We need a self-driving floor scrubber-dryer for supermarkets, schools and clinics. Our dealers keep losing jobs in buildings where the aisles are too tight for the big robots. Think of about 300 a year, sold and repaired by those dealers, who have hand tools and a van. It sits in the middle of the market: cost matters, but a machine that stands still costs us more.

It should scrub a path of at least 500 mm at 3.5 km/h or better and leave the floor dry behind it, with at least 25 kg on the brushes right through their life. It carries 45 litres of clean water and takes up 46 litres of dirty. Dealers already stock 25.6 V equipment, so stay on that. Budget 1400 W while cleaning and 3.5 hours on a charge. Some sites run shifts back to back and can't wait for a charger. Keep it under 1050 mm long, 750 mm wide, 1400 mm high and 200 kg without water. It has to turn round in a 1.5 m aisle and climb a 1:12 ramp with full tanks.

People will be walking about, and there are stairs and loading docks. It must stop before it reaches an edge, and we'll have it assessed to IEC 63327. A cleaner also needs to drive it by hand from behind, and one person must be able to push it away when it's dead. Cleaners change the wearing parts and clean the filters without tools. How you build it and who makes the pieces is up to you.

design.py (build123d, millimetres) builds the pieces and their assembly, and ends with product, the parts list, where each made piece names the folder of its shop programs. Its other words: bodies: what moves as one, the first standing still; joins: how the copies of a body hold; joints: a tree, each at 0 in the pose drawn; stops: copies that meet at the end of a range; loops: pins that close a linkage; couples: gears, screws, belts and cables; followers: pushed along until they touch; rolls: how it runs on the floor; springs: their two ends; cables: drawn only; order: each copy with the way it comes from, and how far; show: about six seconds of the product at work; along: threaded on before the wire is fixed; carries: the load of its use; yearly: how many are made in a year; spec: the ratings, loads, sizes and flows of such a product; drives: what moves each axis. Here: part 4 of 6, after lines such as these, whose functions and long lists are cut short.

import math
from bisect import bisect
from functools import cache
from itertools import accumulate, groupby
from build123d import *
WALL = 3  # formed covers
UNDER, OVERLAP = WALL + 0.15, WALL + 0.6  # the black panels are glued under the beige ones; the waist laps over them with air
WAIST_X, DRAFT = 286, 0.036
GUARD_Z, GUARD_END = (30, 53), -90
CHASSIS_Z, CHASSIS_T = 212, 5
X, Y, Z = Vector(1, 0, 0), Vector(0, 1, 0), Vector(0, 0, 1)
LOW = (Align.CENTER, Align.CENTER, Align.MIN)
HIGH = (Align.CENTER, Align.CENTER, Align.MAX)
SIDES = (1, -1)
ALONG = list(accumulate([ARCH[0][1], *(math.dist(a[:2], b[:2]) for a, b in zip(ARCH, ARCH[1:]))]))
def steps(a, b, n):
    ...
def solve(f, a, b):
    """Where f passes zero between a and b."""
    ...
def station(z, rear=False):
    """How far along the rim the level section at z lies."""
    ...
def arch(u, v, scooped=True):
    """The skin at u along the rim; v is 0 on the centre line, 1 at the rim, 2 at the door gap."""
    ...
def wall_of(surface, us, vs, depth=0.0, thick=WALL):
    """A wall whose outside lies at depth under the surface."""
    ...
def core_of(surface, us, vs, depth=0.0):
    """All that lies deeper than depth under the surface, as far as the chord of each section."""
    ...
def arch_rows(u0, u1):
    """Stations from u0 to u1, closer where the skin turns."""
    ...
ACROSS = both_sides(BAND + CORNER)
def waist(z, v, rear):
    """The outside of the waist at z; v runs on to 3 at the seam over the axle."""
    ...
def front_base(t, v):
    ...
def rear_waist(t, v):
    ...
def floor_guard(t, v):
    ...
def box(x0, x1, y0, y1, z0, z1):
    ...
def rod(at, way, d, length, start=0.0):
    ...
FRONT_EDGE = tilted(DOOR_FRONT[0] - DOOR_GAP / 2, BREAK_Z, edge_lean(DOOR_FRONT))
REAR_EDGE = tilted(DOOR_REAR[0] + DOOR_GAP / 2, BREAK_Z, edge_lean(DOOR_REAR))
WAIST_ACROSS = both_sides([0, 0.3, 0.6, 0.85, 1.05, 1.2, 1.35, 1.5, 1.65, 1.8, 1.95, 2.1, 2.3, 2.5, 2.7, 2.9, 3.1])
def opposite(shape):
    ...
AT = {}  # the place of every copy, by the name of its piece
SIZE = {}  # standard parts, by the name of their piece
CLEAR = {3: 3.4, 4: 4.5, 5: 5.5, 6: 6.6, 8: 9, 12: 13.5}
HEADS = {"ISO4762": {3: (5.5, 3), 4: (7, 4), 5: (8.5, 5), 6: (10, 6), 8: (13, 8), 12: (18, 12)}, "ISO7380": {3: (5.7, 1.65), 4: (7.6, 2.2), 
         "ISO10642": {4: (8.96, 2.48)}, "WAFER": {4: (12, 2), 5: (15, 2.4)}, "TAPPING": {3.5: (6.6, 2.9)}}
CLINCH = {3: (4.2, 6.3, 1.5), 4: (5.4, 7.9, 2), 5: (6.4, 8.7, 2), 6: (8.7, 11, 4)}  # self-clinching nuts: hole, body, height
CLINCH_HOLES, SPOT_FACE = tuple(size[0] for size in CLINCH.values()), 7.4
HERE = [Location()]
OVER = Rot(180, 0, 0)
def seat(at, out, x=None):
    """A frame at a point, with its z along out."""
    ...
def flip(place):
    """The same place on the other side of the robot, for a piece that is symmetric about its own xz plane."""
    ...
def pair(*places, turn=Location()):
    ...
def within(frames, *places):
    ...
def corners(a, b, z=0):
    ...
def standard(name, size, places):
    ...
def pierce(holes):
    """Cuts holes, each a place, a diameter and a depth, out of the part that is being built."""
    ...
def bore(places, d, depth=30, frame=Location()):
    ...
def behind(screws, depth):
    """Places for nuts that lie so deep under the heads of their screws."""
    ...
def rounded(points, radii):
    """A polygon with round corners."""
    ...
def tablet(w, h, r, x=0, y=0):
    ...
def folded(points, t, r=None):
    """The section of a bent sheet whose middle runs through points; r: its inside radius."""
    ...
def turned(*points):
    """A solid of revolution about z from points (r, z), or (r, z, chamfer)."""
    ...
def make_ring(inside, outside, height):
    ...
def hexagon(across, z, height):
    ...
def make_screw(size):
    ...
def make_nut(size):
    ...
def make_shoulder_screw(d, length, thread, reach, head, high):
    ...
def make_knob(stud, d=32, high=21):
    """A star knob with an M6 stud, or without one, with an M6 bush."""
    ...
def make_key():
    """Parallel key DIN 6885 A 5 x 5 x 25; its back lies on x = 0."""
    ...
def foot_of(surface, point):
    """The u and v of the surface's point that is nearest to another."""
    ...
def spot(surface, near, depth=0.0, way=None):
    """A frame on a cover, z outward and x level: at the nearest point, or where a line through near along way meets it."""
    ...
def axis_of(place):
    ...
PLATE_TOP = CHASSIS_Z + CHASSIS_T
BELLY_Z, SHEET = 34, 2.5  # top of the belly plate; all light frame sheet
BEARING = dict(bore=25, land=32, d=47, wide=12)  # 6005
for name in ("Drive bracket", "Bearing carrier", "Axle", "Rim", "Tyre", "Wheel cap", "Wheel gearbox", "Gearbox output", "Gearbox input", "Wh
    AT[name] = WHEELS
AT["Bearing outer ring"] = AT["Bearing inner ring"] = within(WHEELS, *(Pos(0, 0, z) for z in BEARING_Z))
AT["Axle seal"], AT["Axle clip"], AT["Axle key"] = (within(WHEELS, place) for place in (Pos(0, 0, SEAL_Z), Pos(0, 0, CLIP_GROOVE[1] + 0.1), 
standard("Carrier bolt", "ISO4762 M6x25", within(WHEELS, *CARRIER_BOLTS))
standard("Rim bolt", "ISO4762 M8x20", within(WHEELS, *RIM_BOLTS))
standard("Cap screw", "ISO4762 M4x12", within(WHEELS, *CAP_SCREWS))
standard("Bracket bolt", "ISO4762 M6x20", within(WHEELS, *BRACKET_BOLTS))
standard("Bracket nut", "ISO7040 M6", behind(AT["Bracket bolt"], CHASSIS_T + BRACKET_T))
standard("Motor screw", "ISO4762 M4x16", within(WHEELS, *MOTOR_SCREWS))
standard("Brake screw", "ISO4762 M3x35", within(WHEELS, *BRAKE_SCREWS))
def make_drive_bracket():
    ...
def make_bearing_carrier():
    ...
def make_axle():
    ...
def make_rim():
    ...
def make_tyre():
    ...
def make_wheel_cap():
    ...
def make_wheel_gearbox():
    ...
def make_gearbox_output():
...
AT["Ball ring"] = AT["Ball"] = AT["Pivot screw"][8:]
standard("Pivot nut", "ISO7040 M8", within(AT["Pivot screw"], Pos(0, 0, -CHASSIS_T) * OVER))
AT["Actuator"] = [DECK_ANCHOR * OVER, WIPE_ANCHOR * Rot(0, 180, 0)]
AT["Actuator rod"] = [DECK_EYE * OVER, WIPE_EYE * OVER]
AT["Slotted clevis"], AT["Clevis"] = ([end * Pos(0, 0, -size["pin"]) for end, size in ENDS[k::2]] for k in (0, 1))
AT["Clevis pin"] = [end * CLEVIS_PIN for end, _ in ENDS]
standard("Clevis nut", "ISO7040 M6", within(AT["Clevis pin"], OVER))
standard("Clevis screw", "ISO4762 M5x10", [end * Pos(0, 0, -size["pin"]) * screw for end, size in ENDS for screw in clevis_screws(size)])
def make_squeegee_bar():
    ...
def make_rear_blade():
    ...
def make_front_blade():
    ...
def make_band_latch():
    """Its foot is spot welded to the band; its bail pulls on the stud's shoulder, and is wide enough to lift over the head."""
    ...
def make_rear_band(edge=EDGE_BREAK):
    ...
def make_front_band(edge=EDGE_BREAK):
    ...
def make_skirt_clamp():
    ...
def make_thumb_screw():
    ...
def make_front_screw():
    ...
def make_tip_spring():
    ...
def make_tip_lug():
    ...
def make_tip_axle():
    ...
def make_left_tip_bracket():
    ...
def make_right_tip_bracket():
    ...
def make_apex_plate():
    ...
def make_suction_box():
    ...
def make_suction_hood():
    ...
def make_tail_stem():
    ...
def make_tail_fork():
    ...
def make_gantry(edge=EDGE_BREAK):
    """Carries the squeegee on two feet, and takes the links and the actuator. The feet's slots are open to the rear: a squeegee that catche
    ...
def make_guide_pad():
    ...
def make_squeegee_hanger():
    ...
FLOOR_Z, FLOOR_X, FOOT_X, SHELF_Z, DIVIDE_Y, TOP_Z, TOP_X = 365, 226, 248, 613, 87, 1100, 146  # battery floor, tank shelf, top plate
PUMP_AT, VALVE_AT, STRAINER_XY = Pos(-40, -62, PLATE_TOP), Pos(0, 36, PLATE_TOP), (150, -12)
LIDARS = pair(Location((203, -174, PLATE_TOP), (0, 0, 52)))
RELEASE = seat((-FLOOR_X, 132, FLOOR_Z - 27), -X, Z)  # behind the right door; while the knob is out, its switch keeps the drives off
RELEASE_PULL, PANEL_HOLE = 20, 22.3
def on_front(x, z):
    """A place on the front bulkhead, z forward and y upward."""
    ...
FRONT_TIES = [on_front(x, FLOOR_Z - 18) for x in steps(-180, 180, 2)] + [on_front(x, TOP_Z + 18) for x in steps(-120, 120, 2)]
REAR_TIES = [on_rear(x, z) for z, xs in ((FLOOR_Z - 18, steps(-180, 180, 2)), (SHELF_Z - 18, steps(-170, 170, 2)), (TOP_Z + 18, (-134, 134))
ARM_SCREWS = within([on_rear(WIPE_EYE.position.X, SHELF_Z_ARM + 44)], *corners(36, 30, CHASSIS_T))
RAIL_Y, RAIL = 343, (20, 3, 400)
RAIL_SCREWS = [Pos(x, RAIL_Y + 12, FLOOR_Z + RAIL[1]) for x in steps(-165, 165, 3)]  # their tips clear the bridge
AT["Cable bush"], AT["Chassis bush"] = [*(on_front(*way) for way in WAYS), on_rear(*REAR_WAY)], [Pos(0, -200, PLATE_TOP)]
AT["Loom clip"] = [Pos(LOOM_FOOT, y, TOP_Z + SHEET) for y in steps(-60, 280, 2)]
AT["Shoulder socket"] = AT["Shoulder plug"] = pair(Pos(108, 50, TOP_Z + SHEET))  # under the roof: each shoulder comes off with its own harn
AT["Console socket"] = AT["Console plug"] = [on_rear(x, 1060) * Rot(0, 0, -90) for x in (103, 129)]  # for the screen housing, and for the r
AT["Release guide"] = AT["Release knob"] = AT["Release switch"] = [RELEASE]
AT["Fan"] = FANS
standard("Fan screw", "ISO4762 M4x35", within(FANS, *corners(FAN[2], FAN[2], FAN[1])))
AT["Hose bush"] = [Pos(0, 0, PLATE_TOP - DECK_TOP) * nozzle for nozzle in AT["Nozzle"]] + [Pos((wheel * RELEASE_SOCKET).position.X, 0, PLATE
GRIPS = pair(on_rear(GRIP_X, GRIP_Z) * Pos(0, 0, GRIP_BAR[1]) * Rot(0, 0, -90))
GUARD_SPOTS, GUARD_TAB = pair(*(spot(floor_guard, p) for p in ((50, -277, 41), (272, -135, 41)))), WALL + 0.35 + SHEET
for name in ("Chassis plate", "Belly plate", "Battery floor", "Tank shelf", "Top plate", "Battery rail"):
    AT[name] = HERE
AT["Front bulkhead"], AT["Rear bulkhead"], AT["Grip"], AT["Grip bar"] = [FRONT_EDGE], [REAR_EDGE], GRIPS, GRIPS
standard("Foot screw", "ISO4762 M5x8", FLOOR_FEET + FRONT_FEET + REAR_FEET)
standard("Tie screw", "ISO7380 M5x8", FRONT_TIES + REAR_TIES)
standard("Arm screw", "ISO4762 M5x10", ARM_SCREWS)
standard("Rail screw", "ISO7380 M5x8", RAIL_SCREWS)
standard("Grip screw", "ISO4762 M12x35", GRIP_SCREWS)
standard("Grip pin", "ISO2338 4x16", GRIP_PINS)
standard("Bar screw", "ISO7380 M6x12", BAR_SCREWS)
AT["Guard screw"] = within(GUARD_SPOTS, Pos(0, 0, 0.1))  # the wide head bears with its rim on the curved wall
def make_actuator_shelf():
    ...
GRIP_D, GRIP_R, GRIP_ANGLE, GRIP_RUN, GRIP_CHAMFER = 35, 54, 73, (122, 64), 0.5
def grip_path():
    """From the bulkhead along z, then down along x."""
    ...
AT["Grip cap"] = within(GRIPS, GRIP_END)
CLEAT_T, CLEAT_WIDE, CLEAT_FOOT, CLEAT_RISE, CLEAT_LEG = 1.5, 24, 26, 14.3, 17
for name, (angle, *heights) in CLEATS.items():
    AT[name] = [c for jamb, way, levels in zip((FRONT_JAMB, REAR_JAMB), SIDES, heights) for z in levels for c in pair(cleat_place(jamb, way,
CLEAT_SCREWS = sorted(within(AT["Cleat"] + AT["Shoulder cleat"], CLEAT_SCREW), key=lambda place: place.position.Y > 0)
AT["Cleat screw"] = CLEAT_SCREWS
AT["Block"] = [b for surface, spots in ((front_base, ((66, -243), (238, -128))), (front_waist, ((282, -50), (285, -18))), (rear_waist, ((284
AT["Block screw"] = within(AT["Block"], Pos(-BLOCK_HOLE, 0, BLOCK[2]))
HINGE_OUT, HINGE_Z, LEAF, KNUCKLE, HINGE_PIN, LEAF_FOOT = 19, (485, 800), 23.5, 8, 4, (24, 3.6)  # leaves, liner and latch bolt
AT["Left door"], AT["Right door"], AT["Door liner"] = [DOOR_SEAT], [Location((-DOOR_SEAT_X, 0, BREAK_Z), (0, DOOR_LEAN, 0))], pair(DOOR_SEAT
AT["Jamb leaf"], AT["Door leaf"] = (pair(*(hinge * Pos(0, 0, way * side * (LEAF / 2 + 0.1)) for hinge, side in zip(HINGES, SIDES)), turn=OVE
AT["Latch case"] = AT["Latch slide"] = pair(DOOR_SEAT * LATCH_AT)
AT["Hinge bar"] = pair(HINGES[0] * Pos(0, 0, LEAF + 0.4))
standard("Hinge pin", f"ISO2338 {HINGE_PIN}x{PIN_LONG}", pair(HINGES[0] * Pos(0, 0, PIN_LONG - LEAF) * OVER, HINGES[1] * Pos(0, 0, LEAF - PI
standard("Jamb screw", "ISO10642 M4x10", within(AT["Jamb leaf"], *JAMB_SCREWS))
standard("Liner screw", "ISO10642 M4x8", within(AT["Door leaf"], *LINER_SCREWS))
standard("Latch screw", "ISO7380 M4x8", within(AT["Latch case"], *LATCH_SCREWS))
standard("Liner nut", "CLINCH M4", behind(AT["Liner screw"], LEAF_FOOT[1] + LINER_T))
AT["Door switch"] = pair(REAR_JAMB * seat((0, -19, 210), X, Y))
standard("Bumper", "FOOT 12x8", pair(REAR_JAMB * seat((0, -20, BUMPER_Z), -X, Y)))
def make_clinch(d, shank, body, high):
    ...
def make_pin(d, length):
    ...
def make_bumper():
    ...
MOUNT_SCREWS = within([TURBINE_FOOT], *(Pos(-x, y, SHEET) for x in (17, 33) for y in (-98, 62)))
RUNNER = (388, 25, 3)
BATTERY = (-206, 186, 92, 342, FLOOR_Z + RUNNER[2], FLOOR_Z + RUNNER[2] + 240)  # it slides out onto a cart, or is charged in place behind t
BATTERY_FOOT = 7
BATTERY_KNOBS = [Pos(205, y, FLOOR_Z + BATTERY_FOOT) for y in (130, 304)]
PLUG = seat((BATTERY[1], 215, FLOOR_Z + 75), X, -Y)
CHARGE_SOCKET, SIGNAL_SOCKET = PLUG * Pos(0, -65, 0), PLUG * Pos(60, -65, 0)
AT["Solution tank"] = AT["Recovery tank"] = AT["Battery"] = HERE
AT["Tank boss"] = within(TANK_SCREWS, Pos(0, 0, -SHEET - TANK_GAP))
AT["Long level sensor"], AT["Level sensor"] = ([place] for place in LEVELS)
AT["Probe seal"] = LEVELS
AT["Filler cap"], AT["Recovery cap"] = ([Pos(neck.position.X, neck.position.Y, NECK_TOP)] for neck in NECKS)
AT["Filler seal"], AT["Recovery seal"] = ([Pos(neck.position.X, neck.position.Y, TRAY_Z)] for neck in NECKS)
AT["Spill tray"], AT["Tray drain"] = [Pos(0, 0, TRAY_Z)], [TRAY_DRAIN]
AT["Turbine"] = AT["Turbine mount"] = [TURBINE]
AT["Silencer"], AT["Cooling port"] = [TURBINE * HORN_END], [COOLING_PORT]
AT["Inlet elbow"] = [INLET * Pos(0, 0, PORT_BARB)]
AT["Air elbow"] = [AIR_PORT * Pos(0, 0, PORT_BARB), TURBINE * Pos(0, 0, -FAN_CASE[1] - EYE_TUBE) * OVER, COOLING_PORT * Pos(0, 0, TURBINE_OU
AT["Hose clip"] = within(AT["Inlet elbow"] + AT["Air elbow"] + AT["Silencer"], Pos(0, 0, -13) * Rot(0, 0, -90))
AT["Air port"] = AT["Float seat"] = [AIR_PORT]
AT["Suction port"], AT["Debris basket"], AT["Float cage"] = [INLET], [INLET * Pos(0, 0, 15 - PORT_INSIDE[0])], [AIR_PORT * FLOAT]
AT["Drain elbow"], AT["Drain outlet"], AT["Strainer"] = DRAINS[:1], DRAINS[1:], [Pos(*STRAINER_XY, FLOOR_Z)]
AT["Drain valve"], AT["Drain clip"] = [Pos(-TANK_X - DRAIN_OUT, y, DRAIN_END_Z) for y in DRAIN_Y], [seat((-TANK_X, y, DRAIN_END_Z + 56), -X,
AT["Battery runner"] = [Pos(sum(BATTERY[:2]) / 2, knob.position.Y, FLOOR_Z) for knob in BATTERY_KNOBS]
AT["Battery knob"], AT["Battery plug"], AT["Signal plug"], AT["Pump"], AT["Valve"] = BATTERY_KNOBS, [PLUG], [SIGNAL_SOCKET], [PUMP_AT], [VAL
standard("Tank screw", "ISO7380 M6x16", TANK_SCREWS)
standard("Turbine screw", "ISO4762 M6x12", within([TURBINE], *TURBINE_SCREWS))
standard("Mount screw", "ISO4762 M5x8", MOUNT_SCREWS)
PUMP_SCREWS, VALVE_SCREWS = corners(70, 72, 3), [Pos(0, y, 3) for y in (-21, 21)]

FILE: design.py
def make_battery():
    x0, x1, y0, y1, z0, z1 = BATTERY
    with BuildPart() as part:
        add(box(*BATTERY))
        fillet(part.edges().filter_by(Axis.X), 6)
        add(box(x1, FLOOR_X - 6, y0 + 15, y1 - 15, FLOOR_Z, FLOOR_Z + BATTERY_FOOT))
        extrude(Plane.XY.offset(z1 - 60) * folded([(x1, y0 + 55), (x1 + 28, y0 + 55), (x1 + 28, y1 - 55), (x1, y1 - 55)], 8), 20, dir=Z)  # handle
        add(PLUG * box(-50, 0, -28, 28, 0, 30))  # socket
        add(PLUG * box(-25, 0, -24, 24, 4, 26), mode=Mode.SUBTRACT)
        add(CHARGE_SOCKET * turned((0, 0), (22, 0), (22, 4), (18, 4), (18, 16, 2), (0, 16)))  # under its cap
        add(SIGNAL_SOCKET * turned((0, 0), (12, 0), (12, 12), (8, 12, 0.5), (8, 3), (0, 3)))
        bore(BATTERY_KNOBS, CLEAR[6])
    return part.part


@cache
def make_battery_runner():
    with BuildPart() as part:
        Box(*RUNNER, align=LOW)
    return part.part


def make_signal_plug():
    with BuildPart() as part:
        add([turned((0, 3), (8.02, 3, 0.5), (8.02, 12), (11, 12), (11, 32, 2), (0, 32)), rod((0, 0, 24), X, 12, 26)])
    return part.part


def make_battery_plug():
    with BuildPart() as part:
        add([box(-25, 0, -24.02, 24.02, 4, 26), box(0, 50, -27, 27, 2, 28)])
    return part.part


# ---------------------------------------------------------------- pods: moulded cups on the skin
POD_WALL, POD_GAP, BOSS_D, POD_PILOT, LAMP_T = 2.5, 0.08, 7, 2.8, 3


def level(near, way, depth=0.0):
    way = Vector(way).normalized()
    return seat(spot(arch, near, depth, way).position, way, Z.cross(way))


SCREEN = seat((0, 507, 1079), (0, 0.845, 0.535), -X)
NOSE_TIP = Vector(0, 12, 57)
NOSE_FACES = [seat(NOSE_TIP, (0, -0.592, 0.806), (0, -0.806, -0.592)), seat(NOSE_TIP, (0, 0.616, 0.788), (0, 0.788, -0.616))]  # under the tip, over it
# root and tip: height along the pull, width, depth, corner radius, middle x and y
PODS = {
    "Left wing": dict(at=level((221, -118, 1077), (0.96, -0.28, 0)), skin=0, root=(-24, 94, 38, 12, 0, -2), tip=(62, 52, 22, 8, 0, 2), crown=4, screws=[(-32.5, -1), (32.5, -1)], wall=1.8),
    "Left rear pod": dict(at=level((222, 362, 1076), (0.96, 0.28, 0)), skin=0, root=(-24, 78, 38, 12, -4, -3), tip=(67, 52, 22, 8, 19, 1), crown=4, screws=[(-20, -2), (19, -2)]),
    "Left low pod": dict(at=level((243, -180, 407), (0.88, -0.47, 0)), skin=0, root=(-22, 126, 60, 22, 0, 0), tip=(26, 106, 46, 18, 0, 0), crown=9, screws=[(-26, 0), (10, 0)]),
    "Nose": dict(at=seat((0, -215, 1082), -Y, X), skin=UNDER, root=(-40, 64, 112, 26, 0, -9), tip=(64, 48, 104, 12, 0, -8), crown=4, screws=[(-17, -22), (17, -22)], cuts=NOSE_FACES),
    "Screen housing": dict(at=SCREEN, skin=UNDER, root=(-104, 272, 289, 40, 0, 12), tip=(0, 210, 170, 9, 0, 0), crown=4, screws=[(-107, 70), (107, 70), (-109, 20), (109, 20)]),
    "Stop bezel": dict(at=spot(arch, (0, 507, 854), UNDER), skin=UNDER, root=(-8, 106, 106, 53, 0, 0), tip=(5, 84, 84, 42, 0, 0), crown=4, screws=[]),
}
HEAD = seat((260, 362, 1046), (0.55, -0.66, -0.52), Vector(0.55, -0.66, -0.52).cross(Vector(0.8, 0.6, 0.09)))  # the slanted camera head of the rear pod
HEAD_SIZE, DEPTH_CAMERA = (108, 38, 40), (50, 18, 10)
HEAD_WALL, DOT_SEAT = 1.6, (21, 12)  # the head keeps its wall where the shoulder and the beacon's seat cut into it
LENS_R, LENS_T, EYE, EYE_AT, EMBLEM_Z = 495, 2, (55, 76, 9), (80, 785), 922
EMBLEM = ([(0, 34), (-32, -33), (0, -20), (32, -33)], [(0, 12), (-11, -11), (0, -7), (11, -11)])
FINGER_AT, FINGER = spot(arch, (0, 362, 1195)), (112, 16)
SPEAKER_AT = spot(arch, (0, 512, 762), UNDER)


def pod_side(name, side, height, x=0.0):
    """A frame on the upper (1) or lower (-1) flat of a pod."""
    (h0, _, d0, _, x0, y0), (h1, _, d1, _, x1, y1) = PODS[name]["root"], PODS[name]["tip"]
    a, b = Vector(x0, y0 + side * d0 / 2, h0), Vector(x1, y1 + side * d1 / 2, h1)
    return seat(a + (b - a) * ((height - h0) / (h1 - h0)) + X * x, (b - a).cross(X) * side, X)


def pod_tip(name, x=0.0, y=0.0):
    height, _, _, _, x0, y0 = PODS[name]["tip"]
    return Pos(x0 + x, y0 + y, height)


def on_pod(name, *places):
    return within([PODS[name]["at"]], *places)


def pod_screws(name):
    """Seats inside the cover, sunk into it where it slants."""
    pod, out = PODS[name], []
    pull = axis_of(pod["at"])
    for x, y in pod["screws"]:
        inner = spot(arch, (pod["at"] * Pos(x, y, 0)).position, pod["skin"] + WALL, pull)
        slant = SPOT_FACE / 2 * math.tan(math.radians(axis_of(inner).get_angle(pull)))
        out.append(seat(inner.position - pull * (slant - 0.8 * (slant > 1)), -pull))
    return out


WINGS = ("Left wing", "Left rear pod")
# The front beams meet the floor 650 ahead of the nose castors; a stop from full speed takes 550 with 0.1 s of delay. The rear ones lie 230 behind the castor, and the robot reverses at 0.3 m/s.
CLIFF_X = 290  # all four beams fall outside the tyres, so that they also find an edge that runs along the way
CLIFF_AIMS = {"Left wing": Vector(CLIFF_X, -805), "Left rear pod": Vector(CLIFF_X, 720)}


def cliff_place(name, height):
    """On the underside of a wing, aimed at its spot, and so far out that its flange clears the slant; the rear one looks past the camera head."""
    flat = pod_side(name, -1, height, 11 * (name == WINGS[1]))
    way = ((PODS[name]["at"].inverse() * Pos(CLIFF_AIMS[name])).position - flat.position).normalized()
    return seat(flat.position + way * (7.2 * math.tan(math.radians(way.get_angle(axis_of(flat))))), way, Z.cross(way))


CLIFFS, DOTS = ({name: place(name, height) for name, height in zip(WINGS, (46, 54))} for place in (cliff_place, lambda name, height: pod_side(name, 1, height)))
NOSE_DEPTH, NOSE_CAMERA, SIDE_CAMERA, REAR_CAMERA = NOSE_FACES[0] * Pos(33, 0, 0), NOSE_FACES[1] * Pos(23, 0, 0), pod_tip("Left low pod", 31), pod_side("Screen housing", -1, -30)
BUTTON, JOYSTICK, DISPLAY = Pos(-66, -65, 0), Pos(66, -65, 0), Pos(0, 18, 0)
DISPLAY_SIZE, NUT_WAY = (184, 106), 56  # the housing unscrews and unplugs with its controls; a socket spanner reaches their nuts through the console
CAMERA_D, CLIFF_D = 18, 12
DEPTH_LENSES = [Pos(x, 0, 0) for x in (-16, 0, 16)]
POD_HOLES = {name: [(CLIFFS[name], CLIFF_D), (DOTS[name], 5), (pod_tip(name), 5)] for name in WINGS}
POD_HOLES |= {"Left low pod": [(SIDE_CAMERA, CAMERA_D)], "Nose": [(NOSE_CAMERA, CAMERA_D)] + [(place, 9) for place in within([NOSE_DEPTH], *DEPTH_LENSES)],
              "Screen housing": [(REAR_CAMERA, CAMERA_D), (BUTTON, PANEL_HOLE), (JOYSTICK, PANEL_HOLE)], "Stop bezel": [(pod_tip("Stop bezel"), PANEL_HOLE)]}
CHIN_BOSS, BROW_BEZEL = (26, 5), (40, 28, 3)  # diameter and rise; width, height and rise
CHIN_AT, BROW_AT, BRAKE_AT = level((0, -277, 268), -Y) * Pos(0, 0, CHIN_BOSS[1]), spot(arch, (0, -151, 1166), UNDER), spot(arch, (0, 512, 720), UNDER)
HEADLIGHT_AT, FLANK = spot(front_base, (196, -240, 135)), (20, 317, 148, 23)  # side lamp: y, z, length, height
EYES, EMBLEM_AT = pair(spot(arch, (EYE_AT[0], -245, EYE_AT[1]), UNDER)), spot(arch, (0, -245, EMBLEM_Z), UNDER)
EYE_LIGHTS = [(i * x, j * y) for i in SIDES for j in SIDES for x, y in ((23, 8), (12.5, 29))]
EMBLEM_LIGHTS = [(0, 21), (-11, 1), (11, 1), (-20, -19), (20, -19), (0, -13.5)]
STOP_AT = on_pod("Stop bezel", pod_tip("Stop bezel"))[0]
for name in ("Left shoulder", "Right shoulder", "Hatch seal", "Hatch strike", "Upper face", "Console", "Front waist", "Front base", "Rear waist", "Floor guard", "Bristle strip", "Slot grille",
             "Left headlight", "Right headlight", "Left side light", "Right side light", "Brake light", "Speaker"):
    AT[name] = HERE
AT["Front surround"], AT["Lower face"], AT["Rear shell"], AT["Roof"] = [FRONT_EDGE], [FRONT_EDGE], [REAR_EDGE], HERE
for name in PODS:
    AT[name] = [PODS[name]["at"]]
    if name.startswith("Left"):
        AT[name.replace("Left", "Right")] = [flip(PODS[name]["at"])]
AT["Cliff sensor"], AT["Beacon"], AT["Wing light"] = ([p for name in WINGS for p in pair(*on_pod(name, place(name)))] for place in (CLIFFS.get, DOTS.get, pod_tip))
AT["Camera"] = [CHIN_AT, BROW_AT, *on_pod("Nose", NOSE_CAMERA), *pair(*on_pod("Left low pod", SIDE_CAMERA)), *on_pod("Screen housing", REAR_CAMERA)]
AT["Depth camera"] = on_pod("Nose", NOSE_DEPTH * Pos(0, 0, -POD_WALL - 0.05)) + pair(HEAD)
AT["Eye lens"], AT["Status lens"], AT["Lidar"] = within(EYES, Pos(0, 0, 0.1)), [EMBLEM_AT * Pos(0, 0, 0.1)], LIDARS
AT["Display"], AT["Start button"], AT["Joystick"] = (on_pod("Screen housing", place) for place in (DISPLAY, BUTTON, JOYSTICK))
AT["Chin boss"], AT["Brow bezel"] = [CHIN_AT], [BROW_AT]
AT["Stop legend"], AT["Stop button"], AT["Stop head"] = [STOP_AT], [STOP_AT * Pos(0, 0, 1)], [STOP_AT * Pos(0, 0, 1)]
AT["Panel nut"] = within(AT["Start button"] + AT["Joystick"] + [STOP_AT], Pos(0, 0, -POD_WALL) * OVER) + behind([RELEASE], SHEET)
AT["Throttle ring"] = [GRIPS[1] * seat(grip_path() @ 1 - (grip_path() % 1) * (GRIP_RUN[1] - 1), grip_path() % 1, Y.cross(grip_path() % 1))]
POD_SCREWS = {name: pod_screws(name) for name in PODS}
POD_SCREWS |= {name.replace("Left", "Right"): [flip(p) for p in places] for name, places in POD_SCREWS.items() if name.startswith("Left")}
standard("Pod screw", "TAPPING 3.5x13", [place for places in POD_SCREWS.values() for place in places])


def through(places, d):
    return [(place * Pos(0, 0, 12), d, 24) for place in places]


def fixing(*names):
    seats = [p for name in names for p in POD_SCREWS[name]]
    steep = [p for p in seats if SPOT_FACE / 2 * math.tan(math.radians(axis_of(spot(arch, p.position)).get_angle(-axis_of(p)))) > 1]
    return through(seats, 4) + [(p * Pos(0, 0, 8), SPOT_FACE, 8) for p in steep]

COVER_HOLES = {
    "Front surround": fixing("Left low pod", "Right low pod") + through([CHIN_AT * Pos(0, 0, -CHIN_BOSS[1])], CAMERA_D) + through(pair(*on_pod("Left low pod", Pos(31, 0, 0))), 14),
    "Left shoulder": fixing(*WINGS) + through([PODS[name]["at"] for name in WINGS], 14),
    "Upper face": fixing("Nose") + through([BROW_AT], CAMERA_D) + through(on_pod("Nose", Pos(0, 10, 0)), 20),
    "Console": fixing("Screen housing") + [(SCREEN * place * Pos(0, 0, -30), NUT_WAY, 70) for place in (BUTTON, JOYSTICK)] + through([spot(arch, (0, 490, 1010), UNDER), PODS["Stop bezel"]["at"]], 44) + through([BRAKE_AT], 4) + [(GRIPS[1] * Pos(GRIP_D / 2 + 1.5, 0, 115), 6, 70)]
    + through(within([SPEAKER_AT], *(Pos(x + 2 * (-1) ** k, y, 0) for k, y in enumerate(steps(-24, 24, 6)) for x in steps(-20, 20, 5))), 3) + [(grip * Pos(0, 0, 115), GRIP_D + 1, 90) for grip in GRIPS],
    "Front base": [(place, 50, 58) for place in LIDARS] + through(pair(HEADLIGHT_AT), 6),
    "Rear waist": through(pair(spot(rear_waist, (284, 40, FLANK[1]))), 6) + through(pair(spot(rear_waist, (244, 436, 184))), 10),
    "Floor guard": through(GUARD_SPOTS, CLEAR[5]),
}


def under_skin(place, depth, reach=170):
    """What lies under the skin round a place."""
    u = foot_of(arch, place.position)[0]
    return core_of(arch, arch_rows(max(u - reach, ALONG[0]), u + reach), ACROSS, depth)


@cache
def pod_ground(name):
    pod = PODS[name]
    return pod["at"].inverse() * under_skin(pod["at"], pod["skin"] - POD_GAP, 90 + pod["root"][2] / 2)


def cup(name, inset):
    pod = PODS[name]
    (h0, w0, d0, r0, x0, y0), (h1, w1, d1, r1, x1, y1) = pod["root"], pod["tip"]
    side, end = inset * math.hypot(1, (w0 - w1) / 2 / (h1 - h0)), inset * math.hypot(1, (d0 - d1) / 2 / (h1 - h0))
    with BuildPart() as part:
        loft([Pos(x, y, h) * tablet(w - 2 * side, d - 2 * end, r - max(side, end)) for h, w, d, r, x, y in (pod["root"], pod["tip"])], ruled=True)
        tops = [Plane(place * Pos(0, 0, -inset)) for place in pod.get("cuts", [pod_tip(name)])]
        for plane in tops if inset or "cuts" in pod else ():
            split(bisect_by=plane, keep=Keep.BOTTOM)
        fillet([e for e in part.edges() if any(all(abs(plane.to_local_coords(e @ t).Z) < 1e-4 for t in (0, 0.5, 1)) for plane in tops) and e.bounding_box().max.Z > h0 + 5], pod["crown"] - inset)
    return part.part


@cache
def pod_hollow(name):
    """The room inside a pod, less its screw bosses."""
    with BuildPart() as part:
        add(cup(name, PODS[name].get("wall", POD_WALL)))
        for x, y in PODS[name]["screws"]:
            root = (PODS[name]["at"].inverse() * POD_SCREWS[name][PODS[name]["screws"].index((x, y))]).position.Z
            foot = Plane((x, y, root - 4))
            add(Solid.make_cone(BOSS_D / 2 - 0.1, BOSS_D / 2 + 0.7, 80, foot).cut(Solid.make_cone(POD_PILOT / 2 + 0.15, POD_PILOT / 2 - 0.3, 45, foot)), mode=Mode.SUBTRACT)
    return part.part


def pod_holes(name):
    return [(place * Pos(0, 0, 1), d, 13 if d == CLIFF_D else POD_WALL + 3) for place, d in POD_HOLES[name]]


def display_window(play=0.0):
    return Solid.extrude(DISPLAY * Pos(0, 0, -POD_WALL - 1) * tablet(DISPLAY_SIZE[0] - play, DISPLAY_SIZE[1] - play, 3), Z * (POD_WALL + 2))


@cache
def pod(name):
    with BuildPart() as part:
        add(cup(name, 0))
        add(pod_hollow(name), mode=Mode.SUBTRACT)
        add(pod_ground(name), mode=Mode.SUBTRACT)
        add(max(part.solids(), key=lambda solid: solid.center().Z), mode=Mode.REPLACE)
        if name == "Screen housing":
            add(display_window(), mode=Mode.SUBTRACT)
        pierce(pod_holes(name))
    return part.part


def other_hand(shape):
    with BuildPart() as part:
        add(shape.mirror(Plane.XZ))
    return part.part


def make_left_wing():
    return pod("Left wing")


def make_right_wing():
    return other_hand(make_left_wing())


def make_left_low_pod():
    return pod("Left low pod")


def make_right_low_pod():
    return other_hand(make_left_low_pod())


def make_nose():
    return pod("Nose")


def make_screen_housing():
    return pod("Screen housing")


def make_stop_bezel():
    return pod("Stop bezel")


def camera_head(inset):
    long, wide, deep = HEAD_SIZE
    with BuildPart() as part:
        extrude(Pos(0, 0, -inset) * tablet(long - 2 * inset, wide - 2 * inset, 15 - inset), deep - 2 * inset, dir=-Z)
        fillet(part.faces().filter_by(Plane.XY).edges(), 5 - inset)
    return part.part


@cache
def make_left_rear_pod():
    name, (long, wide, deep) = "Left rear pod", DEPTH_CAMERA
    head = PODS[name]["at"].inverse() * HEAD
    with BuildPart() as hollow:
        add(head * camera_head(HEAD_WALL))
        add(Pos(0, 0, HEAD_WALL) * pod_ground(name), mode=Mode.SUBTRACT)
        add(DOTS[name] * rod((0, 0, -POD_WALL), Z, DOT_SEAT[0] + 2 * HEAD_WALL, DOT_SEAT[1] + POD_WALL + HEAD_WALL), mode=Mode.SUBTRACT)
    with BuildPart() as part:
        add([cup(name, 0), head * camera_head(0)])
        add(cup(name, POD_WALL), mode=Mode.SUBTRACT)
        add(hollow.part, mode=Mode.SUBTRACT)
        for x, y in PODS[name]["screws"]:  # short bosses on ribs leave the tip free for the leads
            add([rod((x, y, -20), Z, BOSS_D, 44), box(x - 1.5, x + 1.5, y, 20, -20, 24).intersect(cup(name, 1)).solid()])
            add(rod((x, y, -20), Z, POD_PILOT, 44), mode=Mode.SUBTRACT)
        add(head * box(-long / 2 - 2, long / 2 + 2, -wide / 2 - 2, wide / 2 + 2, -deep - 2, -1))
        add([head * box(-long / 2 - 0.2, long / 2 + 0.2, -wide / 2 - 0.2, wide / 2 + 0.2, -deep - 0.1, 1), head * rod((16, 0, 0), -Z, 10, deep + 3)], mode=Mode.SUBTRACT)
        add(CLIFFS[name] * rod((0, 0, 0), -Z, CLIFF_D + 3, 8))
        add([CLIFFS[name] * rod((0, 0, -12), Z, CLIFF_D, 12), CLIFFS[name] * rod((0, 0, 0), Z, CLIFF_D + 3, 40), DOTS[name] * rod((0, 0, 0), Z, *DOT_SEAT)], mode=Mode.SUBTRACT)
        add(pod_ground(name), mode=Mode.SUBTRACT)
        add(max(part.solids(), key=lambda solid: solid.volume), mode=Mode.REPLACE)
        pierce(pod_holes(name))
    return part.part


def make_right_rear_pod():
    return other_hand(make_left_rear_pod())


def finger_slot():
    return tablet(*FINGER, FINGER[1] / 2 - 0.01)


# ---------------------------------------------------------------- lights, sensors and controls
def lens(outline, *holes):
    """Cut flat, then bent hot to the curve of the face."""
    with BuildPart() as part:
        extrude(outline, 10, both=True)
        for hole in holes:
            extrude(hole, 10, both=True, mode=Mode.SUBTRACT)
        add(Location((0, 60, -LENS_R), (90, 0, 0)) * Rot(0, 0, -90) * make_ring(2 * LENS_R, 2 * (LENS_R + LENS_T), 120), mode=Mode.INTERSECT)
    return part.part


@cache
def make_eye_lens():
    w, h, band = EYE
    return lens(tablet(w, h, 24), tablet(w - 2 * band, h - 2 * band, 24 - band))


def make_status_lens():
    return lens(rounded(EMBLEM[0], [2, 1.5, 2, 1.5]), rounded(EMBLEM[1], 0.8))


LIGHT_SLOT, LIGHT_WEB = 6, 3  # the face is open behind each lens but for a land to glue on and the webs that hold its middle
BOX_WALL, BOX_STRAP, BOX_DRAFT, BOX_GAP = 2.5, 20, 1, 2.5
BOX_ROOT = BOX_WALL / 2  # radius of its inside corners
EMBLEM_LINE = [(4.5, -15.2), (23, -24.5), (0, 23)]


def light_slots():
    """The middle lines of the slots, in x and z."""
    (w, h, band), lines = EYE, []
    for eye_at in EYES:
        x, y = (w - band) / 2 * abs(axis_of(eye_at).Y), (h - band) / 2
        for side in SIDES:
            start = side * (LIGHT_SLOT + LIGHT_WEB) / 2
            with BuildLine(mode=Mode.PRIVATE) as half:
                FilletPolyline((start, -y), (side * x, -y), (side * x, y), (start, y), radius=x - abs(start) - 0.5)
            lines.append(Pos(eye_at.position.X, eye_at.position.Z) * half.wire())
    points = EMBLEM_LINE + [(-x, y) for x, y in EMBLEM_LINE[-2::-1]]
    return lines + [Pos(0, EMBLEM_AT.position.Z) * Wire.make_polygon(points, close=False)]


def eye_outline(grow):
    return tablet(EYE[0] + 2 * grow, EYE[1] + 2 * grow, 24 + grow)


def channel_outline(grow):
    """One half of an eye's duct, from web to web."""
    w, h, band = EYE
    web, x, y, wide = BOX_WALL / 2 - grow, w / 2 + grow, h / 2 + grow, band + 2 * grow
    half, radii = [(x, y), (web, y), (web, y - wide), (x - wide, y - wide)], [24 + grow, BOX_ROOT + grow, BOX_ROOT + grow, 24 + grow - wide]
    return rounded(half + [(a, -b) for a, b in half[::-1]], radii + radii[::-1])


def arrow_outline(grow):
    points = [Vector(p) for p in EMBLEM[0]]
    normals = [(b - a).normalized().cross(Z) for a, b in zip(points, points[1:] + points[:1])]
    grown = [p + (a + b) * (grow / (1 + a.dot(b))) for p, a, b in zip(points, normals[-1:] + normals, normals)]
    return rounded(grown, [2 + grow, 2 + grow, 5 - grow, 2 + grow])


def make_light_box():
    """White ducts from the LEDs to the slots, on a T of flat straps. They are as deep as the LEDs lie apart, so each opal lens glows evenly"""
    band, t, deep, frame = EYE[2], BOX_WALL, 40, AT["Light box"][0].inverse()
    *eyes, emblem = (Pos(*tuple((frame * place).position)[:2]) for place in (*EYES, EMBLEM_AT))
    slope, low, high = deep * math.tan(math.radians(BOX_DRAFT)), eyes[0].position.Y, emblem.position.Y

    def drafted(place, outline, grow, way):
        return place * Solid.make_loft([outline(grow).outer_wire(), (Pos(0, 0, -deep) * outline(grow - way * slope)).outer_wire()], ruled=True)

    with BuildPart() as part:
        half = [(EYE_AT[0], low - BOX_STRAP / 2), (EYE_AT[0], low + BOX_STRAP / 2), (BOX_STRAP / 2, low + BOX_STRAP / 2), (BOX_STRAP / 2, high)]
        extrude(rounded(half + [(-x, y) for x, y in half[::-1]], [0, 0, t, 0, 0, t, 0, 0]), t, dir=-Z, taper=2)
        add([drafted(place, outline, t, 1) for place, outline in ((eyes[0], eye_outline), (eyes[1], eye_outline), (emblem, arrow_outline))])
        fillet([edge for edge in part.edges(Select.NEW) if edge.bounding_box().max.Z < -t / 2], BOX_ROOT)
        add(drafted(emblem, arrow_outline, 0, -1), mode=Mode.SUBTRACT)
        for place in eyes:
            add([drafted(place * Rot(0, 0, angle), channel_outline, 0, -1) for angle in (0, 180)], mode=Mode.SUBTRACT)
            add(drafted(place, eye_outline, -band - t, -1), mode=Mode.SUBTRACT)
        add(frame * under_skin(spot(arch, (0, -245, (EYE_AT[1] + EMBLEM_Z) / 2)), UNDER + WALL + 0.1), mode=Mode.INTERSECT)
    return part.part


def lamp(surface, rows, across, depth, place, w, h):
    """A flexible light strip that lies on a cover."""
    with BuildPart() as part:
        add(wall_of(surface, rows, across, depth - 0.15 - LAMP_T, LAMP_T))
        extrude(place * tablet(w, h, 0.4 * h), 40, both=True, mode=Mode.INTERSECT)
    return part.part


@cache
def make_left_headlight():
    u = foot_of(front_base, HEADLIGHT_AT.position)[0]
    return lamp(front_base, steps(u - 1.3, u + 1.3, 4), steps(0.5, 1.7, 16), 0, HEADLIGHT_AT, 127, 20)


def make_right_headlight():
    return opposite(make_left_headlight())


def flank(z, y):
    return waist(z, solve(lambda v: abs(waist(z, v, y > 0)[1]) - abs(y), 2, 3), y > 0)[0], y, z


@cache
def make_left_side_light():
    y, z, long, high = FLANK
    return lamp(flank, steps(z - 20, z + 20, 2), steps(y - 90, y + 90, 18), 0.03, seat((WAIST_X, y, z), X, Y), long, high)


def make_right_side_light():
    return opposite(make_left_side_light())


def make_brake_light():
    u = foot_of(arch, BRAKE_AT.position)[0]
    return lamp(arch, steps(u - 12, u + 12, 4), steps(-0.5, 0.5, 8), UNDER, BRAKE_AT, 124, 7)


def bristles(z, v):
    x, y, _ = floor_guard(1.8, v)
    return x, y, z


def make_bristle_strip():
    with BuildPart() as part:
        add(wall_of(bristles, steps(2, GUARD_Z[0] - 0.1, 2), WAIST_ACROSS, 0.2))
        add(box(-400, 400, -400, GUARD_END, 0, 40), mode=Mode.INTERSECT)
    return part.part


GRILLE_X, GRILLE_Z, GRILLE_RIBS = 46, (184, 202), 12


def make_slot_grille():
    wall = lambda x, out: Vector(spot(front_base, (x, -250, 198), -0.15 - out).position.X, spot(front_base, (x, -250, 198), -0.15 - out).position.Y, GRILLE_Z[0])
    with BuildPart() as part:
        back, front = (Edge.make_three_point_arc(*(wall(x, out) for x in (-GRILLE_X, 0, GRILLE_X))) for out in (0, 2))
        extrude(Face(Wire([back, front, *(Edge.make_line(back @ t, front @ t) for t in (0, 1))])), GRILLE_Z[1] - GRILLE_Z[0], dir=Z)
        add(box(10 - GRILLE_X, GRILLE_X - 10, -300, 0, GRILLE_Z[0] + 4, GRILLE_Z[1] - 2), mode=Mode.SUBTRACT)
        add([box(x - 1, x + 1, y - 12, y - 1, *GRILLE_Z) for t in steps(0.03, 0.97, GRILLE_RIBS - 1) for x, y, _ in [back @ t]])
    return part.part


def make_chin_boss():
    """Holds the chin camera level on the slant of the scoop."""
    with BuildPart() as part:
        Cylinder(CHIN_BOSS[0] / 2, 30, align=HIGH)
        fillet(part.faces().sort_by(Axis.Z)[-1].edges(), 1.5)
        add(CHIN_AT.inverse() * core_of(arch, arch_rows(station(230), station(310)), ACROSS, -POD_GAP), mode=Mode.SUBTRACT)
        Hole(CAMERA_D / 2)
    return part.part


def make_brow_bezel():
    w, h, rise = BROW_BEZEL
    with BuildPart() as part:
        extrude(Pos(0, 0, rise) * tablet(w, h, 5), 10, dir=-Z)
        chamfer(part.faces().sort_by(Axis.Z)[-1].edges(), 1)
        extrude(tablet(w - 6, h - 5, 2.5), 10, both=True, mode=Mode.SUBTRACT)
        add(BROW_AT.inverse() * under_skin(BROW_AT, UNDER - POD_GAP, 50), mode=Mode.SUBTRACT)
    return part.part


def make_throttle_ring():
    """A closed ring, with the thumb button on its outer side."""
    with BuildPart() as part:
        add([make_ring(GRIP_D, 46, 14), Pos(-GRIP_D / 2 - 7, 0, 0) * turned((0, -14), (4.5, -14, 1), (4.5, -9), (6.5, -9, 0.5), (6.5, 14), (0, 14))])
    return part.part


def make_speaker():
    with BuildPart() as part:
        extrude(SPEAKER_AT * tablet(66, 66, 8), 10, dir=-axis_of(SPEAKER_AT))
        add(SPEAKER_AT * turned((0, -10), (29, -10), (18, -20), (20, -20), (20, -34), (0, -34)))
        add(SPEAKER_AT * turned((0, 1), (30, 1), (30, -7), (10, -16), (0, -14)), mode=Mode.SUBTRACT)
        add(under_skin(SPEAKER_AT, UNDER + WALL + 0.1, 60), mode=Mode.INTERSECT)
    return part.part


@cache
def make_camera():
    return turned((0, -16), (CAMERA_D / 2 - 0.05, -16, 0.5), (CAMERA_D / 2 - 0.05, 0), (11, 0), (11, 1), (9.5, 2.5), (6, 2.5), (5, 1), (0, 2))


@cache
def make_cliff_sensor():
    return turned((0, -11), (CLIFF_D / 2 - 0.05, -11, 0.5), (CLIFF_D / 2 - 0.05, 0), (7, 0), (7, 1.2), (4, 1.2), (4, 0.5), (0, 0.5))


@cache
def make_depth_camera():
    with BuildPart() as part:
        Box(*DEPTH_CAMERA, align=HIGH)
        add([place * turned((0, 0), (4.3, 0), (4.3, 2), (3, 2), (3, 1), (0, 1.5)) for place in DEPTH_LENSES])
    return part.part


@cache
def make_wing_light():
    with BuildPart() as part:
        extrude(tablet(44, 11, 4), 6, dir=Z)
        fillet(part.faces().sort_by(Axis.Z)[-1].edges(), 2.5)
    return part.part


LIDAR_SCREWS = [Pos(x, 0, 3) for x in (-34, 34)]


@cache
def make_lidar():
    with BuildPart() as part:
        add(turned((0, 178 - PLATE_TOP), (20, 178 - PLATE_TOP, 1), (22, -16), (22, 0), (27, 0), (27, 38, 3), (0, 38)))
        extrude(tablet(80, 16, 6), 3, dir=Z)
        bore(LIDAR_SCREWS, CLEAR[4])
    return part.part


def make_display():
    w, h = DISPLAY_SIZE
    with BuildPart() as part:
        extrude(tablet(w + 14, h + 12, 4), 1.5, dir=Z)
        extrude(tablet(w - 1, h - 1, 3), 11, dir=-Z)
        for place in corners(w / 2, h):  # spring clips
            extrude(place * Rot(0, 0, 90 if place.position.Y > 0 else -90) * (Plane.XZ * rounded([(-1, -POD_WALL), (0.6, -POD_WALL), (-0.5, -9), (-1, -9)], 0)), 6, both=True)
    return part.part


def make_start_button():
    return turned((0, -30), (11, -30), (11, 0), (12.5, 0), (12.5, 2.2, 0.6), (9, 2.2), (9, 1.6), (0, 1.6))


def make_joystick():
    return turned((0, -30), (11, -30), (11, 0), (14, 0), (14, 3, 1), (10, 3), (4, 12), (4, 20), (8, 22), (8, 30, 2), (0, 30))


def make_stop_button():
    return turned((0, -47), (10.5, -47), (10.5, -14), (11, -14), (11, 0), (14.75, 0), (14.75, 11), (10, 11), (10, 20), (0, 20))


def make_stop_head():
    ribs = [point for r in (15, 11, 7) for point in ((r + 0.6, 39), (r, 38.3), (r - 0.6, 39))]
    return turned((0, 20), (17, 20), (17, 27), (20, 29), (20, 39, 2), *ribs, (0, 39))


# ---------------------------------------------------------------- electrics on the front bulkhead
CASES = {"Traction drive": (on_front(-76, 283), 110, 90, 38), "Brush drive": (on_front(76, 283), 110, 90, 38), "Computer": (on_front(-75, 632), 150, 130, 54),
         "Main fuse": (on_front(146, 474), 56, 36, 30), "Contactor": (on_front(140, 400), 56, 70, 60), "Turbine drive": (on_front(115, 690), 80, 56, 30), "Fuse box": (on_front(70, 440) * Rot(0, 0, 90), 100, 44, 30),
         "Safety controller": (on_front(-168, 440), 50, 100, 40), "Converter": (on_front(-70, 531), 90, 50, 30)}
BOARD_T, POST, FACE_POST = 1.6, 10, 110
BOARDS = {"Power board": (on_front(-40, 440), 160, 110), "Cleaning board": (on_front(115, 592), 140, 100), "Face board": (on_front(0, 845), 230, 230)}
SOCKETS = {  # first pin of each keyed connector on its board
    "Power board": {"battery": (-58, -36), "cleaning": (-32, 38), "computer": (-18, 6), "sensors": (60, 36), "lights": (-32, 0), "fans": (-18, 46), "stop": (-30, -42), "contactor": (58, -24), "enable": (56, -40)},
    "Cleaning board": {"supply": (-58, 18), "standby": (-62, -24), "deck": (-40, 42), "squeegee": (-12, 42), "pump": (26, 42), "valve": (44, 42), "bus": (54, -10), "solution": (-52, -42), "recovery": (-38, -42), "console": (-20, -42), "face": (10, -42), "turbine": (32, -42)},
    "Face board": {"supply": (-90, -104), "bus": (98, -104), "head": (-92, 94), "brake": (-92, 104), "flank": (98, 94), "wing": (98, 104), "beacon": (-92, 84)}}


def case_screws(name):
    _, w, h, _ = CASES[name]
    return corners(w + 14, h - 16, 3)


def board_holes(name):
    _, w, h = BOARDS[name]
    return corners(w - 12, h - 12)


AT |= {name: [case[0]] for name, case in CASES.items()}
AT |= {name: [board[0] * Pos(0, 0, FACE_POST if name == "Face board" else POST)] for name, board in BOARDS.items()}
AT["Light box"] = [AT["Face board"][0] * Pos(0, 0, BOARD_T + BOX_GAP) * Rot(0, 180, 0)]
AT["Board post"], AT["Face post"] = ([p for name in names for p in within([BOARDS[name][0]], *board_holes(name))] for names in (("Power board", "Cleaning board"), ("Face board",)))
PLATE_SCREWS = within([PUMP_AT], *PUMP_SCREWS) + within([VALVE_AT], *VALVE_SCREWS) + within(LIDARS, *LIDAR_SCREWS)
PLATE_UNITS = len(PLATE_SCREWS)
standard("Unit screw", "ISO4762 M4x8", PLATE_SCREWS + [p for name in CASES for p in within(AT[name], *case_screws(name))])
standard("Board screw", "ISO4762 M3x6", within(AT["Board post"], Pos(0, 0, POST + BOARD_T)))
standard("Face screw", "ISO4762 M4x8", within(AT["Face post"], Pos(0, 0, FACE_POST + BOARD_T)))

CLINCHED = {  # the light sheet is too thin to tap: its nuts, by thread
    "Front bulkhead": {3: behind(AT["Board post"], SHEET), 4: behind(AT["Face post"], SHEET) + behind(AT["Unit screw"][PLATE_UNITS:], 3 + SHEET) + behind(CLEAT_SCREWS[:6], CLEAT_T + SHEET) + behind(AT["Jamb screw"], LEAF_FOOT[1] + SHEET)},
    "Rear bulkhead": {4: behind(CLEAT_SCREWS[6:], CLEAT_T + SHEET), 5: behind(ARM_SCREWS, CHASSIS_T + SHEET) + behind(MOUNT_SCREWS, 2 * SHEET)},
    "Battery floor": {5: behind(FRONT_TIES[:3] + REAR_TIES[:3], 2 * SHEET) + behind(RAIL_SCREWS, RAIL[1] + SHEET), 6: behind(BATTERY_KNOBS, BATTERY_FOOT + SHEET)},
    "Tank shelf": {5: behind(REAR_TIES[3:6], 2 * SHEET)},
    "Top plate": {5: behind(FRONT_TIES[3:] + REAR_TIES[6:], 2 * SHEET)},
    "Belly plate": {5: behind(GUARD_SPOTS, GUARD_TAB)}}
for d in CLINCH:
    standard(f"Clinch nut M{d}", f"CLINCH M{d}", [place for nuts in CLINCHED.values() for place in nuts.get(d, [])])


def clinch_holes(name):
    for d, nuts in CLINCHED[name].items():
        bore(within(nuts, Pos(0, 0, 0.2)), CLINCH[d][0], SHEET + 0.4, AT[name][0])


def make_case(name):
    """A bought unit with a flange, and cooling fins or a lid."""
    _, w, h, deep = CASES[name]
    with BuildPart() as part:
        extrude(tablet(w + 26, h, 4), 3, dir=Z)
        extrude(tablet(w, h, 4), deep, dir=Z)
        if name.endswith(("drive", "Computer", "Converter")):
            add([box(x - 2, x + 2, -h, h, deep - 8, deep) for x in steps(10 - w / 2, w / 2 - 10, w // 8 - 2)], mode=Mode.SUBTRACT)
        bore(case_screws(name), CLEAR[4])
    return part.part


def board(name, hole):
    _, w, h = BOARDS[name]
    with BuildPart() as part:
        Box(w, h, BOARD_T, align=LOW)
        with Locations(*board_holes(name)):
            Hole(hole / 2)
    return part.part


def make_power_board():
    return board("Power board", 3.2)


def make_cleaning_board():
    return board("Cleaning board", 3.2)


def make_face_board():
    return board("Face board", 4.3)


@cache
def make_post(d, across, high, stud):
    with BuildPart() as part:
        add([hexagon(across, 0, high), rod((0, 0, 0), -Z, d, stud)])
        bore([Pos(0, 0, high)], d, 2 * d + 1)
    return part.part


def make_standard(name):
    family, size = SIZE[name].split()
    if family in HEADS:
        return make_screw(SIZE[name])
    if family == "ISO7040":
        return make_nut(SIZE[name])
    if family == "CLINCH":
        return make_clinch(int(size[1:]), *CLINCH[int(size[1:])])
    d, length = (float(n) for n in size.split("x"))
    return {"ISO2338": make_pin(d, length), "MAGNET": make_ring(0, d, length), "FOOT": make_bumper()}[family]


if __name__ == "__main__":
    assembly = Compound(children=[
        *[place * make_drive_bracket() for place in AT["Drive bracket"]],  # Drive bracket
        *[place * make_bearing_carrier() for place in AT["Bearing carrier"]],  # Bearing carrier
        *[place * make_axle() for place in AT["Axle"]],  # Axle
        *[place * make_rim() for place in AT["Rim"]],  # Rim
        *[place * make_tyre() for place in AT["Tyre"]],  # Tyre
        *[place * make_wheel_cap() for place in AT["Wheel cap"]],  # Wheel cap
        *[place * make_wheel_gearbox() for place in AT["Wheel gearbox"]],  # Wheel gearbox
        *[place * make_gearbox_output() for place in AT["Gearbox output"]],  # Gearbox output
        *[place * make_gearbox_input() for place in AT["Gearbox input"]],  # Gearbox input
        *[place * make_wheel_motor() for place in AT["Wheel motor"]],  # Wheel motor
        *[place * make_wheel_rotor() for place in AT["Wheel rotor"]],  # Wheel rotor
        *[place * make_wheel_brake() for place in AT["Wheel brake"]],  # Wheel brake
        *[place * make_wheel_encoder() for place in AT["Wheel encoder"]],  # Wheel encoder
        *[place * make_race(BEARING["land"] + 0.1, BEARING["d"]) for place in AT["Bearing outer ring"]],  # Bearing outer ring
        *[place * make_race(BEARING["bore"], BEARING["land"]) for place in AT["Bearing inner ring"]],  # Bearing inner ring
        *[place * make_axle_seal() for place in AT["Axle seal"]],  # Axle seal
        *[place * make_axle_clip() for place in AT["Axle clip"]],  # Axle clip
        *[place * make_key() for place in AT["Axle key"]],  # Axle key
        *[place * make_standard("Carrier bolt") for place in AT["Carrier bolt"]],  # Carrier bolt
        *[place * make_standard("Rim bolt") for place in AT["Rim bolt"]],  # Rim bolt
        *[place * make_standard("Cap screw") for place in AT["Cap screw"]],  # Cap screw
        *[place * make_standard("Bracket bolt") for place in AT["Bracket bolt"]],  # Bracket bolt
        *[place * make_standard("Bracket nut") for place in AT["Bracket nut"]],  # Bracket nut
        *[place * make_standard("Motor screw") for place in AT["Motor screw"]],  # Motor screw
        *[place * make_standard("Brake screw") for place in AT["Brake screw"]],  # Brake screw
        *[place * make_castor_pedestal() for place in AT["Castor pedestal"]],  # Castor pedestal
        *[place * make_castor_plate() for place in AT["Castor plate"]],  # Castor plate
        *[place * make_castor_fork() for place in AT["Castor fork"]],  # Castor fork
        *[place * make_wheel(2 * CASTOR_R, 32, 43.6, 10) for place in AT["Castor wheel"]],  # Castor wheel
        *[place * make_standard("Castor bolt") for place in AT["Castor bolt"]],  # Castor bolt
        *[place * make_standard("Castor nut") for place in AT["Castor nut"]],  # Castor nut
        *[place * make_roller_pedestal() for place in AT["Roller pedestal"]],  # Roller pedestal
        *[place * make_roller_barrel() for place in AT["Roller barrel"]],  # Roller barrel
        *[place * make_roller_fork() for place in AT["Roller fork"]],  # Roller fork
        *[place * make_wheel(2 * ROLLER_R, 18, ROLLER_HUB - 0.4, 6) for place in AT["Roller"]],  # Roller
        *[place * make_post(5, 8, ROLLER_Z - BELLY_Z, 6) for place in AT["Belly post"]],  # Belly post
        *[place * make_standard("Roller bolt") for place in AT["Roller bolt"]],  # Roller bolt
        *[place * make_standard("Roller nut") for place in AT["Roller nut"]],  # Roller nut
        *[place * make_standard("Belly screw") for place in AT["Belly screw"]],  # Belly screw
        *[place * make_shroud() for place in AT["Shroud"]],  # Shroud
        *[place * make_brush_motor() for place in AT["Brush motor"]],  # Brush motor
        *[place * make_brush_shaft() for place in AT["Brush shaft"]],  # Brush shaft
        *[place * make_brush_hub() for place in AT["Brush hub"]],  # Brush hub
        *[place * make_brush_back() for place in AT["Brush back"]],  # Brush back
        *[place * make_brush_keeper() for place in AT["Brush keeper"]],  # Brush keeper
        *[place * make_bristles() for place in AT["Bristles"]],  # Bristles
        *[place * make_deck_plate() for place in AT["Deck plate"]],  # Deck plate
        *[place * make_deck_tower() for place in AT["Deck tower"]],  # Deck tower
        *[place * make_bridge() for place in AT["Bridge"]],  # Bridge
        *[place * make_deck_hanger() for place in AT["Deck hanger"]],  # Deck hanger
        *[place * make_key() for place in AT["Hub key"]],  # Hub key
        *[place * make_nozzle() for place in AT["Nozzle"]],  # Nozzle
        *[place * make_ring(8.4, 24, 2) for place in AT["Hub washer"]],  # Hub washer
        *[place * make_standard("Drive pin") for place in AT["Drive pin"]],  # Drive pin
        *[place * make_standard("Magnet") for place in AT["Magnet"]],  # Magnet
        *[place * make_standard("Gear screw") for place in AT["Gear screw"]],  # Gear screw
        *[place * make_standard("Hub screw") for place in AT["Hub screw"]],  # Hub screw
        *[place * make_standard("Tower screw") for place in AT["Tower screw"]],  # Tower screw
        *[place * make_deck_spring() for place in AT["Deck spring"]],  # Deck spring
        *[place * make_spring_seat() for place in AT["Spring seat"]],  # Spring seat
        *[place * make_standard("Seat screw") for place in AT["Seat screw"]],  # Seat screw
        *[place * make_squeegee_bar() for place in AT["Squeegee bar"]],  # Squeegee bar
        *[place * make_rear_blade() for place in AT["Rear blade"]],  # Rear blade
        *[place * make_front_blade() for place in AT["Front blade"]],  # Front blade
        *[place * make_rear_band() for place in AT["Rear band"]],  # Rear band
        *[place * make_front_band() for place in AT["Front band"]],  # Front band
        *[place * make_apex_plate() for place in AT["Apex plate"]],  # Apex plate
        *[place * make_suction_box() for place in AT["Suction box"]],  # Suction box
        *[place * make_suction_hood() for place in AT["Suction hood"]],  # Suction hood
        *[place * make_left_tip_bracket() for place in AT["Left tip bracket"]],  # Left tip bracket
        *[place * make_right_tip_bracket() for place in AT["Right tip bracket"]],  # Right tip bracket
        *[place * make_gantry() for place in AT["Gantry"]],  # Gantry
        *[place * make_actuator_shelf() for place in AT["Actuator shelf"]],  # Actuator shelf
        *[place * make_squeegee_hanger() for place in AT["Squeegee hanger"]],  # Squeegee hanger
        *[place * make_guide_pad() for place in AT["Guide pad"]],  # Guide pad
        *[place * make_standard("Pad screw") for place in AT["Pad screw"]],  # Pad screw
        *[place * make_skirt_clamp() for place in AT["Skirt clamp"]],  # Skirt clamp
        *[place * make_thumb_screw() for place in AT["Thumb screw"]],  # Thumb screw
        *[place * make_front_screw() for place in AT["Front screw"]],  # Front screw
        *[place * make_band_latch() for place in AT["Band latch"]],  # Band latch
        *[place * make_tip_lug() for place in AT["Tip lug"]],  # Tip lug
        *[place * make_shoulder_screw(8, TIP_T + TIP_PLAY, 6, 11, 13, 3) for place in AT["Tip pivot"]],  # Tip pivot
        *[place * make_tip_spring() for place in AT["Tip spring"]],  # Tip spring
        *[place * make_ring(6.1, 8, TIP_SLEEVE) for place in AT["Tip sleeve"]],  # Tip sleeve
        *[place * make_tip_axle() for place in AT["Tip axle"]],  # Tip axle
        *[place * make_standard("Tip nut") for place in AT["Tip nut"]],  # Tip nut
        *[place * make_knob(45, 25, 16) for place in AT["Tip knob"]],  # Tip knob
        *[place * make_wheel(*TIP_WHEEL, TIP_SLEEVE - 0.4, 8) for place in AT["Tip wheel"]],  # Tip wheel
        *[place * make_knob(20) for place in AT["Foot knob"]],  # Foot knob
        *[place * make_tail_stem() for place in AT["Tail stem"]],  # Tail stem
        *[place * make_tail_fork() for place in AT["Tail fork"]],  # Tail fork
        *[place * make_knob(0) for place in AT["Tail knob"]],  # Tail knob
        *[place * make_ring(5.3, 10, BOX_SIZE[2]) for place in AT["Hood spacer"]],  # Hood spacer
        *[place * make_ring(6, 24, 5) for place in AT["Tail lock nut"]],  # Tail lock nut
        *[place * make_standard("Tail nut") for place in AT["Tail nut"]],  # Tail nut
        *[place * make_wheel(TAIL_D, 14, 15.6, 5) for place in AT["Tail wheel"]],  # Tail wheel
        *[place * make_standard("Tip screw") for place in AT["Tip screw"]],  # Tip screw
        *[place * make_standard("Blade pin") for place in AT["Blade pin"]],  # Blade pin
        *[place * make_shoulder_screw(*BAND_STUD) for place in AT["Band screw"]],  # Band screw
        *[place * make_standard("Hood screw") for place in AT["Hood screw"]],  # Hood screw
        *[place * make_link() for place in AT["Link"]],  # Link
        *[place * make_bush() for place in AT["Bush"]],  # Bush
        *[place * make_squeegee_link() for place in AT["Squeegee link"]],  # Squeegee link
        *[place * make_ball_bush(True) for place in AT["Ball ring"]],  # Ball ring
        *[place * make_ball_bush(False) for place in AT["Ball"]],  # Ball
        *[place * make_shoulder_screw(SHOULDER, 10, 8, 17, 16, 7) for place in AT["Pivot screw"]],  # Pivot screw
        *[place * make_standard("Pivot nut") for place in AT["Pivot nut"]],  # Pivot nut
        *[place * make_actuator() for place in AT["Actuator"]],  # Actuator
        *[place * make_actuator_rod() for place in AT["Actuator rod"]],  # Actuator rod
        *[place * make_slotted_clevis() for place in AT["Slotted clevis"]],  # Slotted clevis
        *[place * make_clevis() for place in AT["Clevis"]],  # Clevis
        *[place * make_shoulder_screw(8, CLEVIS["wide"], 6, 11, 13, 5.5) for place in AT["Clevis pin"]],  # Clevis pin
